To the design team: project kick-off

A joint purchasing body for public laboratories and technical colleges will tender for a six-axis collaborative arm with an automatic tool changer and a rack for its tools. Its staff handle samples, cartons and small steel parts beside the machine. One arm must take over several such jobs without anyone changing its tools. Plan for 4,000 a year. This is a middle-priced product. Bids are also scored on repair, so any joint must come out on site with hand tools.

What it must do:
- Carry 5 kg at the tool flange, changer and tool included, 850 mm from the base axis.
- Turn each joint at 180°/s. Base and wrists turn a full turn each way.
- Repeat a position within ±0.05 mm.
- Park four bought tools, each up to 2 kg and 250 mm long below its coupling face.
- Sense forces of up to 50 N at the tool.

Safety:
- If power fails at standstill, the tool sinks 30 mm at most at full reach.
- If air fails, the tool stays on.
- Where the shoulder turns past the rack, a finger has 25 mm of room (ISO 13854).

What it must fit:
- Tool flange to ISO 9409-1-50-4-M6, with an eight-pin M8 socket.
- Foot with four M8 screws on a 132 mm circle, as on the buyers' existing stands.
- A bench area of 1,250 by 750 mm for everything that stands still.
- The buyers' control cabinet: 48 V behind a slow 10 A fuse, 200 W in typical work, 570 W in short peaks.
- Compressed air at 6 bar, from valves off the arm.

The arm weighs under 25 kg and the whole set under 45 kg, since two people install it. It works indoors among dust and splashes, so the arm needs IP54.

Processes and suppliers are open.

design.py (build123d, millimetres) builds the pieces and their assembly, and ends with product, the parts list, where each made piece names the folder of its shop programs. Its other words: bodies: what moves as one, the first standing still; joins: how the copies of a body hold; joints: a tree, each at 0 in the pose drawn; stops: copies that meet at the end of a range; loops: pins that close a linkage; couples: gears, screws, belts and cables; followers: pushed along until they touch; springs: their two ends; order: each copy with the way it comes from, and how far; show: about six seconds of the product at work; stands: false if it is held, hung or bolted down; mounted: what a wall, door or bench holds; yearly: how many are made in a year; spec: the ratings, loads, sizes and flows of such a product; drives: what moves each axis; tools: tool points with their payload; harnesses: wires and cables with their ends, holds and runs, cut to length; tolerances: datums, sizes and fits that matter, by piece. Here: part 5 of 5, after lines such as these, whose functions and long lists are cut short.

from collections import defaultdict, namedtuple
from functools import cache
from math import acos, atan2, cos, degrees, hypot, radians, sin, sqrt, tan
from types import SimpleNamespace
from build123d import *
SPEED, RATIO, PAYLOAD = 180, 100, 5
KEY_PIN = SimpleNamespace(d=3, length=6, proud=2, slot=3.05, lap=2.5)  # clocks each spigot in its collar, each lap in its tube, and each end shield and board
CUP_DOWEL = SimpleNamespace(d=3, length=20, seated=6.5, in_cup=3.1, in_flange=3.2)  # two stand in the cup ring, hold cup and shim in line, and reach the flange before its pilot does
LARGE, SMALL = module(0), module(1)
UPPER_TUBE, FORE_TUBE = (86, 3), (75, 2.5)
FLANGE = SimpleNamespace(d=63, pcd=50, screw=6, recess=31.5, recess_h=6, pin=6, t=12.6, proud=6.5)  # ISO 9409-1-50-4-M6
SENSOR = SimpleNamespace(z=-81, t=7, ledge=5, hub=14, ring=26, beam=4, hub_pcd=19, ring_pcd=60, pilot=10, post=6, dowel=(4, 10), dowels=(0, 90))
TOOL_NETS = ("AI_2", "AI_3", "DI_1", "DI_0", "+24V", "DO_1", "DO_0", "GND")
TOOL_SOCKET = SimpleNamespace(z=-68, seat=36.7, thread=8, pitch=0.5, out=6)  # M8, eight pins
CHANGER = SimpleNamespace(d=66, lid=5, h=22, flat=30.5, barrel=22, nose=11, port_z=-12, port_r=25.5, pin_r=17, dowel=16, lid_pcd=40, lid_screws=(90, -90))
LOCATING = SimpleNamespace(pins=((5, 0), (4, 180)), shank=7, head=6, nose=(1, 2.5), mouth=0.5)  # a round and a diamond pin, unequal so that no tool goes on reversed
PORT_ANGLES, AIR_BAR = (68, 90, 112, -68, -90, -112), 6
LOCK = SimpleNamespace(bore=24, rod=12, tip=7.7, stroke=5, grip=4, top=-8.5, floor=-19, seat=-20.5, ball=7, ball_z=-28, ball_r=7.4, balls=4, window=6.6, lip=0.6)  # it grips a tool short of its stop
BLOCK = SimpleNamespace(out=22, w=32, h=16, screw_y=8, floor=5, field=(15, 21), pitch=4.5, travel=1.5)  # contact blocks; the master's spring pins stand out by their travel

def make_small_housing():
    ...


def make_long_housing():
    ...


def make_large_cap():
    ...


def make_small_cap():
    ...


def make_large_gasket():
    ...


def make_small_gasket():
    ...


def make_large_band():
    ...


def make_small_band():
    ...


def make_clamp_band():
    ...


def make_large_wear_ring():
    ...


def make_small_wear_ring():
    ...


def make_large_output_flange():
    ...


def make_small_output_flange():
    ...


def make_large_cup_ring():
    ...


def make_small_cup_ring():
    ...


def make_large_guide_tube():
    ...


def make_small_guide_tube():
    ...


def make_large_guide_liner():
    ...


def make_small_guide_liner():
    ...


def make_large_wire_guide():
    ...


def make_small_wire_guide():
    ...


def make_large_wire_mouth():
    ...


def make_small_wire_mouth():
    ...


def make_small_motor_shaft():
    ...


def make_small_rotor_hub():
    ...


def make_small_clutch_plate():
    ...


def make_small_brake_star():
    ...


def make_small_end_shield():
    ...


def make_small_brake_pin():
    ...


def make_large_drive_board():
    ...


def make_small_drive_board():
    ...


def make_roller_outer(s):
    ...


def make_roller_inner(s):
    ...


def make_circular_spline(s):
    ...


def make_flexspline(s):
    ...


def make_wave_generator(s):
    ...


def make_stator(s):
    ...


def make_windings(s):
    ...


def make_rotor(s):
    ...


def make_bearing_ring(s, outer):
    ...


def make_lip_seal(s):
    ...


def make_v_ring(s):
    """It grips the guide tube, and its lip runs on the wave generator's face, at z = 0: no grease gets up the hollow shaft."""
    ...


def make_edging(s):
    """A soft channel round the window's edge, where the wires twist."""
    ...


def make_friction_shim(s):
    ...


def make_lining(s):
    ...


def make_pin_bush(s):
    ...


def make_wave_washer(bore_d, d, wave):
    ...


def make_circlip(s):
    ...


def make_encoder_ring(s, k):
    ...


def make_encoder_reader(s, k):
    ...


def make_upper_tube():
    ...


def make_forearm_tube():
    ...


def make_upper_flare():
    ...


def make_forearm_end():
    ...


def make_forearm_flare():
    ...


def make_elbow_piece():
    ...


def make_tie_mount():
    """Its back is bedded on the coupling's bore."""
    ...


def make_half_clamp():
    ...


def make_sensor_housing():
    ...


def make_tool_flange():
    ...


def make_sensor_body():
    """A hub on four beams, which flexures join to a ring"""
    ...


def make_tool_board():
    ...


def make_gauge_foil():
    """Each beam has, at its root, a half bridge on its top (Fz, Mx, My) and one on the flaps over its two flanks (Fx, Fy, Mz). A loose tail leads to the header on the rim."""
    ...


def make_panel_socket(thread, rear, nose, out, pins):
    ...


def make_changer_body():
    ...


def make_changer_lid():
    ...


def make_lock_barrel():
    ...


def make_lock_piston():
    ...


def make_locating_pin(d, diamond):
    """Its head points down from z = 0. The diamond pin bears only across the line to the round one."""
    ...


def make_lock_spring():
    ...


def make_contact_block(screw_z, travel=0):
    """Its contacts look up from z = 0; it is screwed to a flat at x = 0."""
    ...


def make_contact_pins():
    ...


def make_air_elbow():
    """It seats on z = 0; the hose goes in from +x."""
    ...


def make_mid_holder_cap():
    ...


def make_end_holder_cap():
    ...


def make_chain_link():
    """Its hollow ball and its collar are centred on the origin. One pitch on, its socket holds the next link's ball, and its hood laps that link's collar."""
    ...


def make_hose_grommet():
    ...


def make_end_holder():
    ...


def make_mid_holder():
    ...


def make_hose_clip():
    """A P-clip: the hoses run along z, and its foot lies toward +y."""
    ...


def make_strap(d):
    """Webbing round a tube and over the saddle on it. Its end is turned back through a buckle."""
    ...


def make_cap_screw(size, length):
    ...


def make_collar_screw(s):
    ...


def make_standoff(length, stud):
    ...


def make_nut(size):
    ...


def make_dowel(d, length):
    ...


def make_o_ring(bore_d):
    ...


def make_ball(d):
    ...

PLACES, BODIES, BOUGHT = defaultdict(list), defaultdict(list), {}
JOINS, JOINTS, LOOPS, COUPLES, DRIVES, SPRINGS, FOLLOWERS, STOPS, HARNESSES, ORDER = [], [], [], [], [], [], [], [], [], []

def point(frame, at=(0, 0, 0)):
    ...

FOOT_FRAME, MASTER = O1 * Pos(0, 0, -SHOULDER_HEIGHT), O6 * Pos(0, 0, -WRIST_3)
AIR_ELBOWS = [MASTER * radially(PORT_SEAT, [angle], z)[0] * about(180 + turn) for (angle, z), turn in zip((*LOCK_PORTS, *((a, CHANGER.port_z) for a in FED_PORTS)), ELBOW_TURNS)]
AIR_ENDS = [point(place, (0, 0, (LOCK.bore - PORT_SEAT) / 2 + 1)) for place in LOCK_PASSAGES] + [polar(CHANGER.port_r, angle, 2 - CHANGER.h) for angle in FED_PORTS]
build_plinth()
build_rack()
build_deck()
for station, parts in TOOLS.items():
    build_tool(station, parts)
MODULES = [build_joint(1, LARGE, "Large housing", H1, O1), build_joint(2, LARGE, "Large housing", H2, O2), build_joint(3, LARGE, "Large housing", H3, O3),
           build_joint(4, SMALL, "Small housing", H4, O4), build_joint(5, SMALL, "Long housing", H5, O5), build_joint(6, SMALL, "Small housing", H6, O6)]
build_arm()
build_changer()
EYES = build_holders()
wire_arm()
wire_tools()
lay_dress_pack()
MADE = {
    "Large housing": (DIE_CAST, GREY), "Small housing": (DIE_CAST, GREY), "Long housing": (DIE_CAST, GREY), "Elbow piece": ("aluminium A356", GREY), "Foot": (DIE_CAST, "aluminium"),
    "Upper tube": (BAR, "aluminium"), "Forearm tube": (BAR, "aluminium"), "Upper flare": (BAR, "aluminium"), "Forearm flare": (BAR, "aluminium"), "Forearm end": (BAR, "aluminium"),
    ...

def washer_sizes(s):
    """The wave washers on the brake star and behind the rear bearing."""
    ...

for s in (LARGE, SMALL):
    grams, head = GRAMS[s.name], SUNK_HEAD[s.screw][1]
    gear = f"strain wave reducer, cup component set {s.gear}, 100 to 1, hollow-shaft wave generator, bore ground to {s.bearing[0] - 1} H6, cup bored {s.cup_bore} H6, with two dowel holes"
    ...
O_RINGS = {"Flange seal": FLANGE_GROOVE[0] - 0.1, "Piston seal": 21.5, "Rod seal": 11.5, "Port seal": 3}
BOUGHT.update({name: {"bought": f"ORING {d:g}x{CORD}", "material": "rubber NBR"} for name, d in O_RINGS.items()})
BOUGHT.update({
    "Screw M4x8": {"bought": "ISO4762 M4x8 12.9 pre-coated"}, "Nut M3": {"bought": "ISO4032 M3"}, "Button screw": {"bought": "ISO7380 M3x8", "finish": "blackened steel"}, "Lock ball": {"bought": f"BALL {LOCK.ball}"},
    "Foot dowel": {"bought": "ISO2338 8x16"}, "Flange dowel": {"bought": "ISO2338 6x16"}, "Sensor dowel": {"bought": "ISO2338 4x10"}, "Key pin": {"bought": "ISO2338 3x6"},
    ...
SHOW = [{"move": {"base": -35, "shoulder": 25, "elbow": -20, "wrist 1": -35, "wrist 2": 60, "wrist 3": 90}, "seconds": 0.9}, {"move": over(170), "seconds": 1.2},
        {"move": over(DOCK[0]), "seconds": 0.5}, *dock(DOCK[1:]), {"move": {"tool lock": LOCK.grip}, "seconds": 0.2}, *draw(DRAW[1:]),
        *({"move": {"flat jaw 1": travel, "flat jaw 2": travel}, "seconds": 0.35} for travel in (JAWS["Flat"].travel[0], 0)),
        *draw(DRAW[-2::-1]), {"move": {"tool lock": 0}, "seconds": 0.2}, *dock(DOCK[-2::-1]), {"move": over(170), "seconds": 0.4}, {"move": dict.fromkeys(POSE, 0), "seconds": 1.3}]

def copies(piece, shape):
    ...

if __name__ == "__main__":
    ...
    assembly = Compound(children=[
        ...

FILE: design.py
        *copies("Large brake lining", make_lining(LARGE)),  # Large brake lining
        *copies("Large wire mouth", make_large_wire_mouth()),  # Large wire mouth
        *copies("Large wire guide", make_large_wire_guide()),  # Large wire guide
        *copies("Small brake pin", make_small_brake_pin()),  # Small brake pin
        *copies("Small clutch plate", make_small_clutch_plate()),  # Small clutch plate
        *copies("Small brake lining", make_lining(SMALL)),  # Small brake lining
        *copies("Small wire mouth", make_small_wire_mouth()),  # Small wire mouth
        *copies("Small wire guide", make_small_wire_guide()),  # Small wire guide
        *copies("Brake pin bush", make_pin_bush(LARGE)),  # Brake pin bush
        *copies("Cup dowel", make_dowel(CUP_DOWEL.d, CUP_DOWEL.length)),  # Cup dowel
        *copies("Key pin", make_dowel(KEY_PIN.d, KEY_PIN.length)),  # Key pin
        *copies("Large circular spline", make_circular_spline(LARGE)),  # Large circular spline
        *copies("Large wave generator", make_wave_generator(LARGE)),  # Large wave generator
        *copies("Large guide tube", make_large_guide_tube()),  # Large guide tube
        *copies("Large guide liner", make_large_guide_liner()),  # Large guide liner
        *copies("Large V-ring", make_v_ring(LARGE)),  # Large V-ring
        *copies("Large friction shim", make_friction_shim(LARGE)),  # Large friction shim
        *copies("Large cup ring", make_large_cup_ring()),  # Large cup ring
        *copies("Large flexspline", make_flexspline(LARGE)),  # Large flexspline
        *copies("Large output bearing outer ring", make_roller_outer(LARGE)),  # Large output bearing outer ring
        *copies("Large output bearing inner ring", make_roller_inner(LARGE)),  # Large output bearing inner ring
        *copies("Large output flange", make_large_output_flange()),  # Large output flange
        *copies("Large motor encoder ring", make_encoder_ring(LARGE, 0)),  # Large motor encoder ring
        *copies("Large output encoder ring", make_encoder_ring(LARGE, 1)),  # Large output encoder ring
        *copies("Large drive board", make_large_drive_board()),  # Large drive board
        *copies("Large motor encoder reader", make_encoder_reader(LARGE, 0)),  # Large motor encoder reader
        *copies("Large output encoder reader", make_encoder_reader(LARGE, 1)),  # Large output encoder reader
        *copies("Small housing", make_small_housing()),  # Small housing
        *copies("Small edging", make_edging(SMALL)),  # Small edging
        *copies("Small lip seal", make_lip_seal(SMALL)),  # Small lip seal
        *copies("Small bearing outer ring", make_bearing_ring(SMALL, True)),  # Small bearing outer ring
        *copies("Small bearing inner ring", make_bearing_ring(SMALL, False)),  # Small bearing inner ring
        *copies("Small stator", make_stator(SMALL)),  # Small stator
        *copies("Small windings", make_windings(SMALL)),  # Small windings
        *copies("Small motor shaft", make_small_motor_shaft()),  # Small motor shaft
        *copies("Small rotor hub", make_small_rotor_hub()),  # Small rotor hub
        *copies("Small rotor", make_rotor(SMALL)),  # Small rotor
        *copies("Small brake star", make_small_brake_star()),  # Small brake star
        *copies("Small brake washer", make_wave_washer(*washer_sizes(SMALL)[0])),  # Small brake washer
        *copies("Small circlip", make_circlip(SMALL)),  # Small circlip
        *copies("Small end shield", make_small_end_shield()),  # Small end shield
        *copies("Small preload washer", make_wave_washer(*washer_sizes(SMALL)[1])),  # Small preload washer
        *copies("Small circular spline", make_circular_spline(SMALL)),  # Small circular spline
        *copies("Small wave generator", make_wave_generator(SMALL)),  # Small wave generator
        *copies("Small guide tube", make_small_guide_tube()),  # Small guide tube
        *copies("Small guide liner", make_small_guide_liner()),  # Small guide liner
        *copies("Small V-ring", make_v_ring(SMALL)),  # Small V-ring
        *copies("Small friction shim", make_friction_shim(SMALL)),  # Small friction shim
        *copies("Small cup ring", make_small_cup_ring()),  # Small cup ring
        *copies("Small flexspline", make_flexspline(SMALL)),  # Small flexspline
        *copies("Small output bearing outer ring", make_roller_outer(SMALL)),  # Small output bearing outer ring
        *copies("Small output bearing inner ring", make_roller_inner(SMALL)),  # Small output bearing inner ring
        *copies("Small output flange", make_small_output_flange()),  # Small output flange
        *copies("Small motor encoder ring", make_encoder_ring(SMALL, 0)),  # Small motor encoder ring
        *copies("Small output encoder ring", make_encoder_ring(SMALL, 1)),  # Small output encoder ring
        *copies("Small drive board", make_small_drive_board()),  # Small drive board
        *copies("Small motor encoder reader", make_encoder_reader(SMALL, 0)),  # Small motor encoder reader
        *copies("Small output encoder reader", make_encoder_reader(SMALL, 1)),  # Small output encoder reader
        *copies("Long housing", make_long_housing()),  # Long housing
        *copies("Large wear ring", make_large_wear_ring()),  # Large wear ring
        *copies("Large collar screw", make_collar_screw(LARGE)),  # Large collar screw
        *copies("Large band", make_large_band()),  # Large band
        *copies("Upper tube", make_upper_tube()),  # Upper tube
        *copies("Upper flare", make_upper_flare()),  # Upper flare
        *copies("Elbow piece", make_elbow_piece()),  # Elbow piece
        *copies("Tie mount", make_tie_mount()),  # Tie mount
        *copies("Forearm tube", make_forearm_tube()),  # Forearm tube
        *copies("Forearm flare", make_forearm_flare()),  # Forearm flare
        *copies("Forearm end", make_forearm_end()),  # Forearm end
        *copies("Half clamp", make_half_clamp()),  # Half clamp
        *copies("Clamp band", make_clamp_band()),  # Clamp band
        *copies("Small collar screw", make_collar_screw(SMALL)),  # Small collar screw
        *copies("Small band", make_small_band()),  # Small band
        *copies("Small wear ring", make_small_wear_ring()),  # Small wear ring
        *copies("Tool flange", make_tool_flange()),  # Tool flange
        *copies("Flange seal", make_o_ring(O_RINGS["Flange seal"])),  # Flange seal
        *copies("Sensor housing", make_sensor_housing()),  # Sensor housing
        *copies("Sensor body", make_sensor_body()),  # Sensor body
        *copies("Sensor dowel", make_dowel(*SENSOR.dowel)),  # Sensor dowel
        *copies("Gauge foil", make_gauge_foil()),  # Gauge foil
        *copies("Tool board", make_tool_board()),  # Tool board
        *copies("Tool socket", make_panel_socket(TOOL_SOCKET.thread, 5, 8, TOOL_SOCKET.out, len(TOOL_NETS))),  # Tool socket
        *copies("Large gasket", make_large_gasket()),  # Large gasket
        *copies("Large cap", make_large_cap()),  # Large cap
        *copies("Small gasket", make_small_gasket()),  # Small gasket
        *copies("Small cap", make_small_cap()),  # Small cap
        *copies("Changer body", make_changer_body()),  # Changer body
        *copies("Lock barrel", make_lock_barrel()),  # Lock barrel
        *copies("Lock ball", make_ball(LOCK.ball)),  # Lock ball
        *copies("Lock piston", make_lock_piston()),  # Lock piston
        *copies("Piston seal", make_o_ring(O_RINGS["Piston seal"])),  # Piston seal
        *copies("Rod seal", make_o_ring(O_RINGS["Rod seal"])),  # Rod seal
        *copies("Lock spring", make_lock_spring()),  # Lock spring
        *copies("Changer lid", make_changer_lid()),  # Changer lid
        *copies("Flange dowel", make_dowel(FLANGE.pin, CHANGER.dowel)),  # Flange dowel
        *copies("Round pin", make_locating_pin(LOCATING.pins[0][0], False)),  # Round pin
        *copies("Diamond pin", make_locating_pin(LOCATING.pins[1][0], True)),  # Diamond pin
        *copies("Port seal", make_o_ring(O_RINGS["Port seal"])),  # Port seal
        *copies("Master contact block", make_contact_block(-BLOCK.h / 2, BLOCK.travel)),  # Master contact block
        *copies("Contact pins", make_contact_pins()),  # Contact pins
        *copies("Air elbow", make_air_elbow()),  # Air elbow
        *copies("Hose clip", make_hose_clip()),  # Hose clip
        *copies("End holder", make_end_holder()),  # End holder
        *copies("Upper strap", make_strap(UPPER_TUBE[0])),  # Upper strap
        *copies("Mid holder", make_mid_holder()),  # Mid holder
        *copies("End holder cap", make_end_holder_cap()),  # End holder cap
        *copies("Mid holder cap", make_mid_holder_cap()),  # Mid holder cap
        *copies("Chain link", make_chain_link()),  # Chain link
        *copies("Hose grommet", make_hose_grommet()),  # Hose grommet
        *copies("Nut M3", make_nut(3)),  # Nut M3
        *copies("Forearm strap", make_strap(FORE_TUBE[0])),  # Forearm strap
        *copies("Screw M5x8", make_cap_screw(5, 8)),  # Screw M5x8
        *copies("Screw M5x12", make_cap_screw(5, 12)),  # Screw M5x12
        *copies("Screw M5x35", make_cap_screw(5, 35)),  # Screw M5x35
        *copies("Screw M4x16", make_cap_screw(4, 16)),  # Screw M4x16
        *copies("Screw M4x35", make_cap_screw(4, 35)),  # Screw M4x35
        *copies("Screw M3x10", make_cap_screw(3, 10)),  # Screw M3x10
        *copies("Screw M4x8", make_cap_screw(4, 8)),  # Screw M4x8
        *copies("Screw M8x20", make_cap_screw(8, 20)),  # Screw M8x20
        *copies("Screw M5x16", make_cap_screw(5, 16)),  # Screw M5x16
        *copies("Standoff 15+10", make_standoff(15, 10)),  # Standoff 15+10
        *copies("Standoff 20+6", make_standoff(20, 6)),  # Standoff 20+6
        *copies("Standoff 8+6", make_standoff(8, 6)),  # Standoff 8+6
        *copies("Screw M3x12", make_cap_screw(3, 12)),  # Screw M3x12
        *copies("Screw M3x25", make_cap_screw(3, 25)),  # Screw M3x25
        *copies("Standoff 12+10", make_standoff(12, 10)),  # Standoff 12+10
        *copies("Standoff 10+6", make_standoff(10, 6)),  # Standoff 10+6
        *copies("Screw M4x14", make_cap_screw(4, 14)),  # Screw M4x14
        *copies("Standoff 6+6", make_standoff(6, 6)),  # Standoff 6+6
        *copies("Screw M3x6", make_cap_screw(3, 6)),  # Screw M3x6
        *copies("Screw M3x8", make_cap_screw(3, 8)),  # Screw M3x8
        *copies("Screw M6x25", make_cap_screw(6, 25)),  # Screw M6x25
    ])

product = {
    "name": "Collaborative arm with tool changer and tool rack",
    "yearly": 4000,
    "pieces": {**{name: {"folder": name.lower().replace(" ", "_"), "material": material, "finish": finish} for name, (material, finish) in MADE.items()}, **BOUGHT},
    "bodies": dict(BODIES),
    "joins": JOINS,
    "joints": JOINTS,
    "loops": LOOPS,
    "stops": STOPS,
    "couples": COUPLES,
    "followers": FOLLOWERS,
    "springs": SPRINGS,
    "drives": DRIVES,
    "tools": [{"on": "Tool flange-1", "at": point(MASTER), "payload_kg": PAYLOAD}],
    "harnesses": HARNESSES,
    "order": ORDER,
    "show": SHOW,
    "tolerances": {"together": [["Sensor body", "Tool flange"]]},  # their dowel holes are reamed as a pair
    "stands": False,
    "mounted": ["Plinth beam-1", *(f"Rack foot-{k}" for k in range(1, 5))],
    "spec": {"grams": 20600 + 18600,
             "volts": 48, "watts": 200, "ip": 54, "mates": [["Tool flange-1", "PCD 50"], ["Foot-1", "PCD 132"]],
             "loads": [{"on": "Tool flange-1", "newtons": 10 * PAYLOAD}, {"in": "Changer body-1", "bar": AIR_BAR}],
             "flows": [{"of": "air", "bar": AIR_BAR, "in": point(elbow, (0, 0, -5.5)), "out": point(MASTER, end), "bore": 1} for elbow, end in zip(AIR_ELBOWS, AIR_ENDS)]},
}
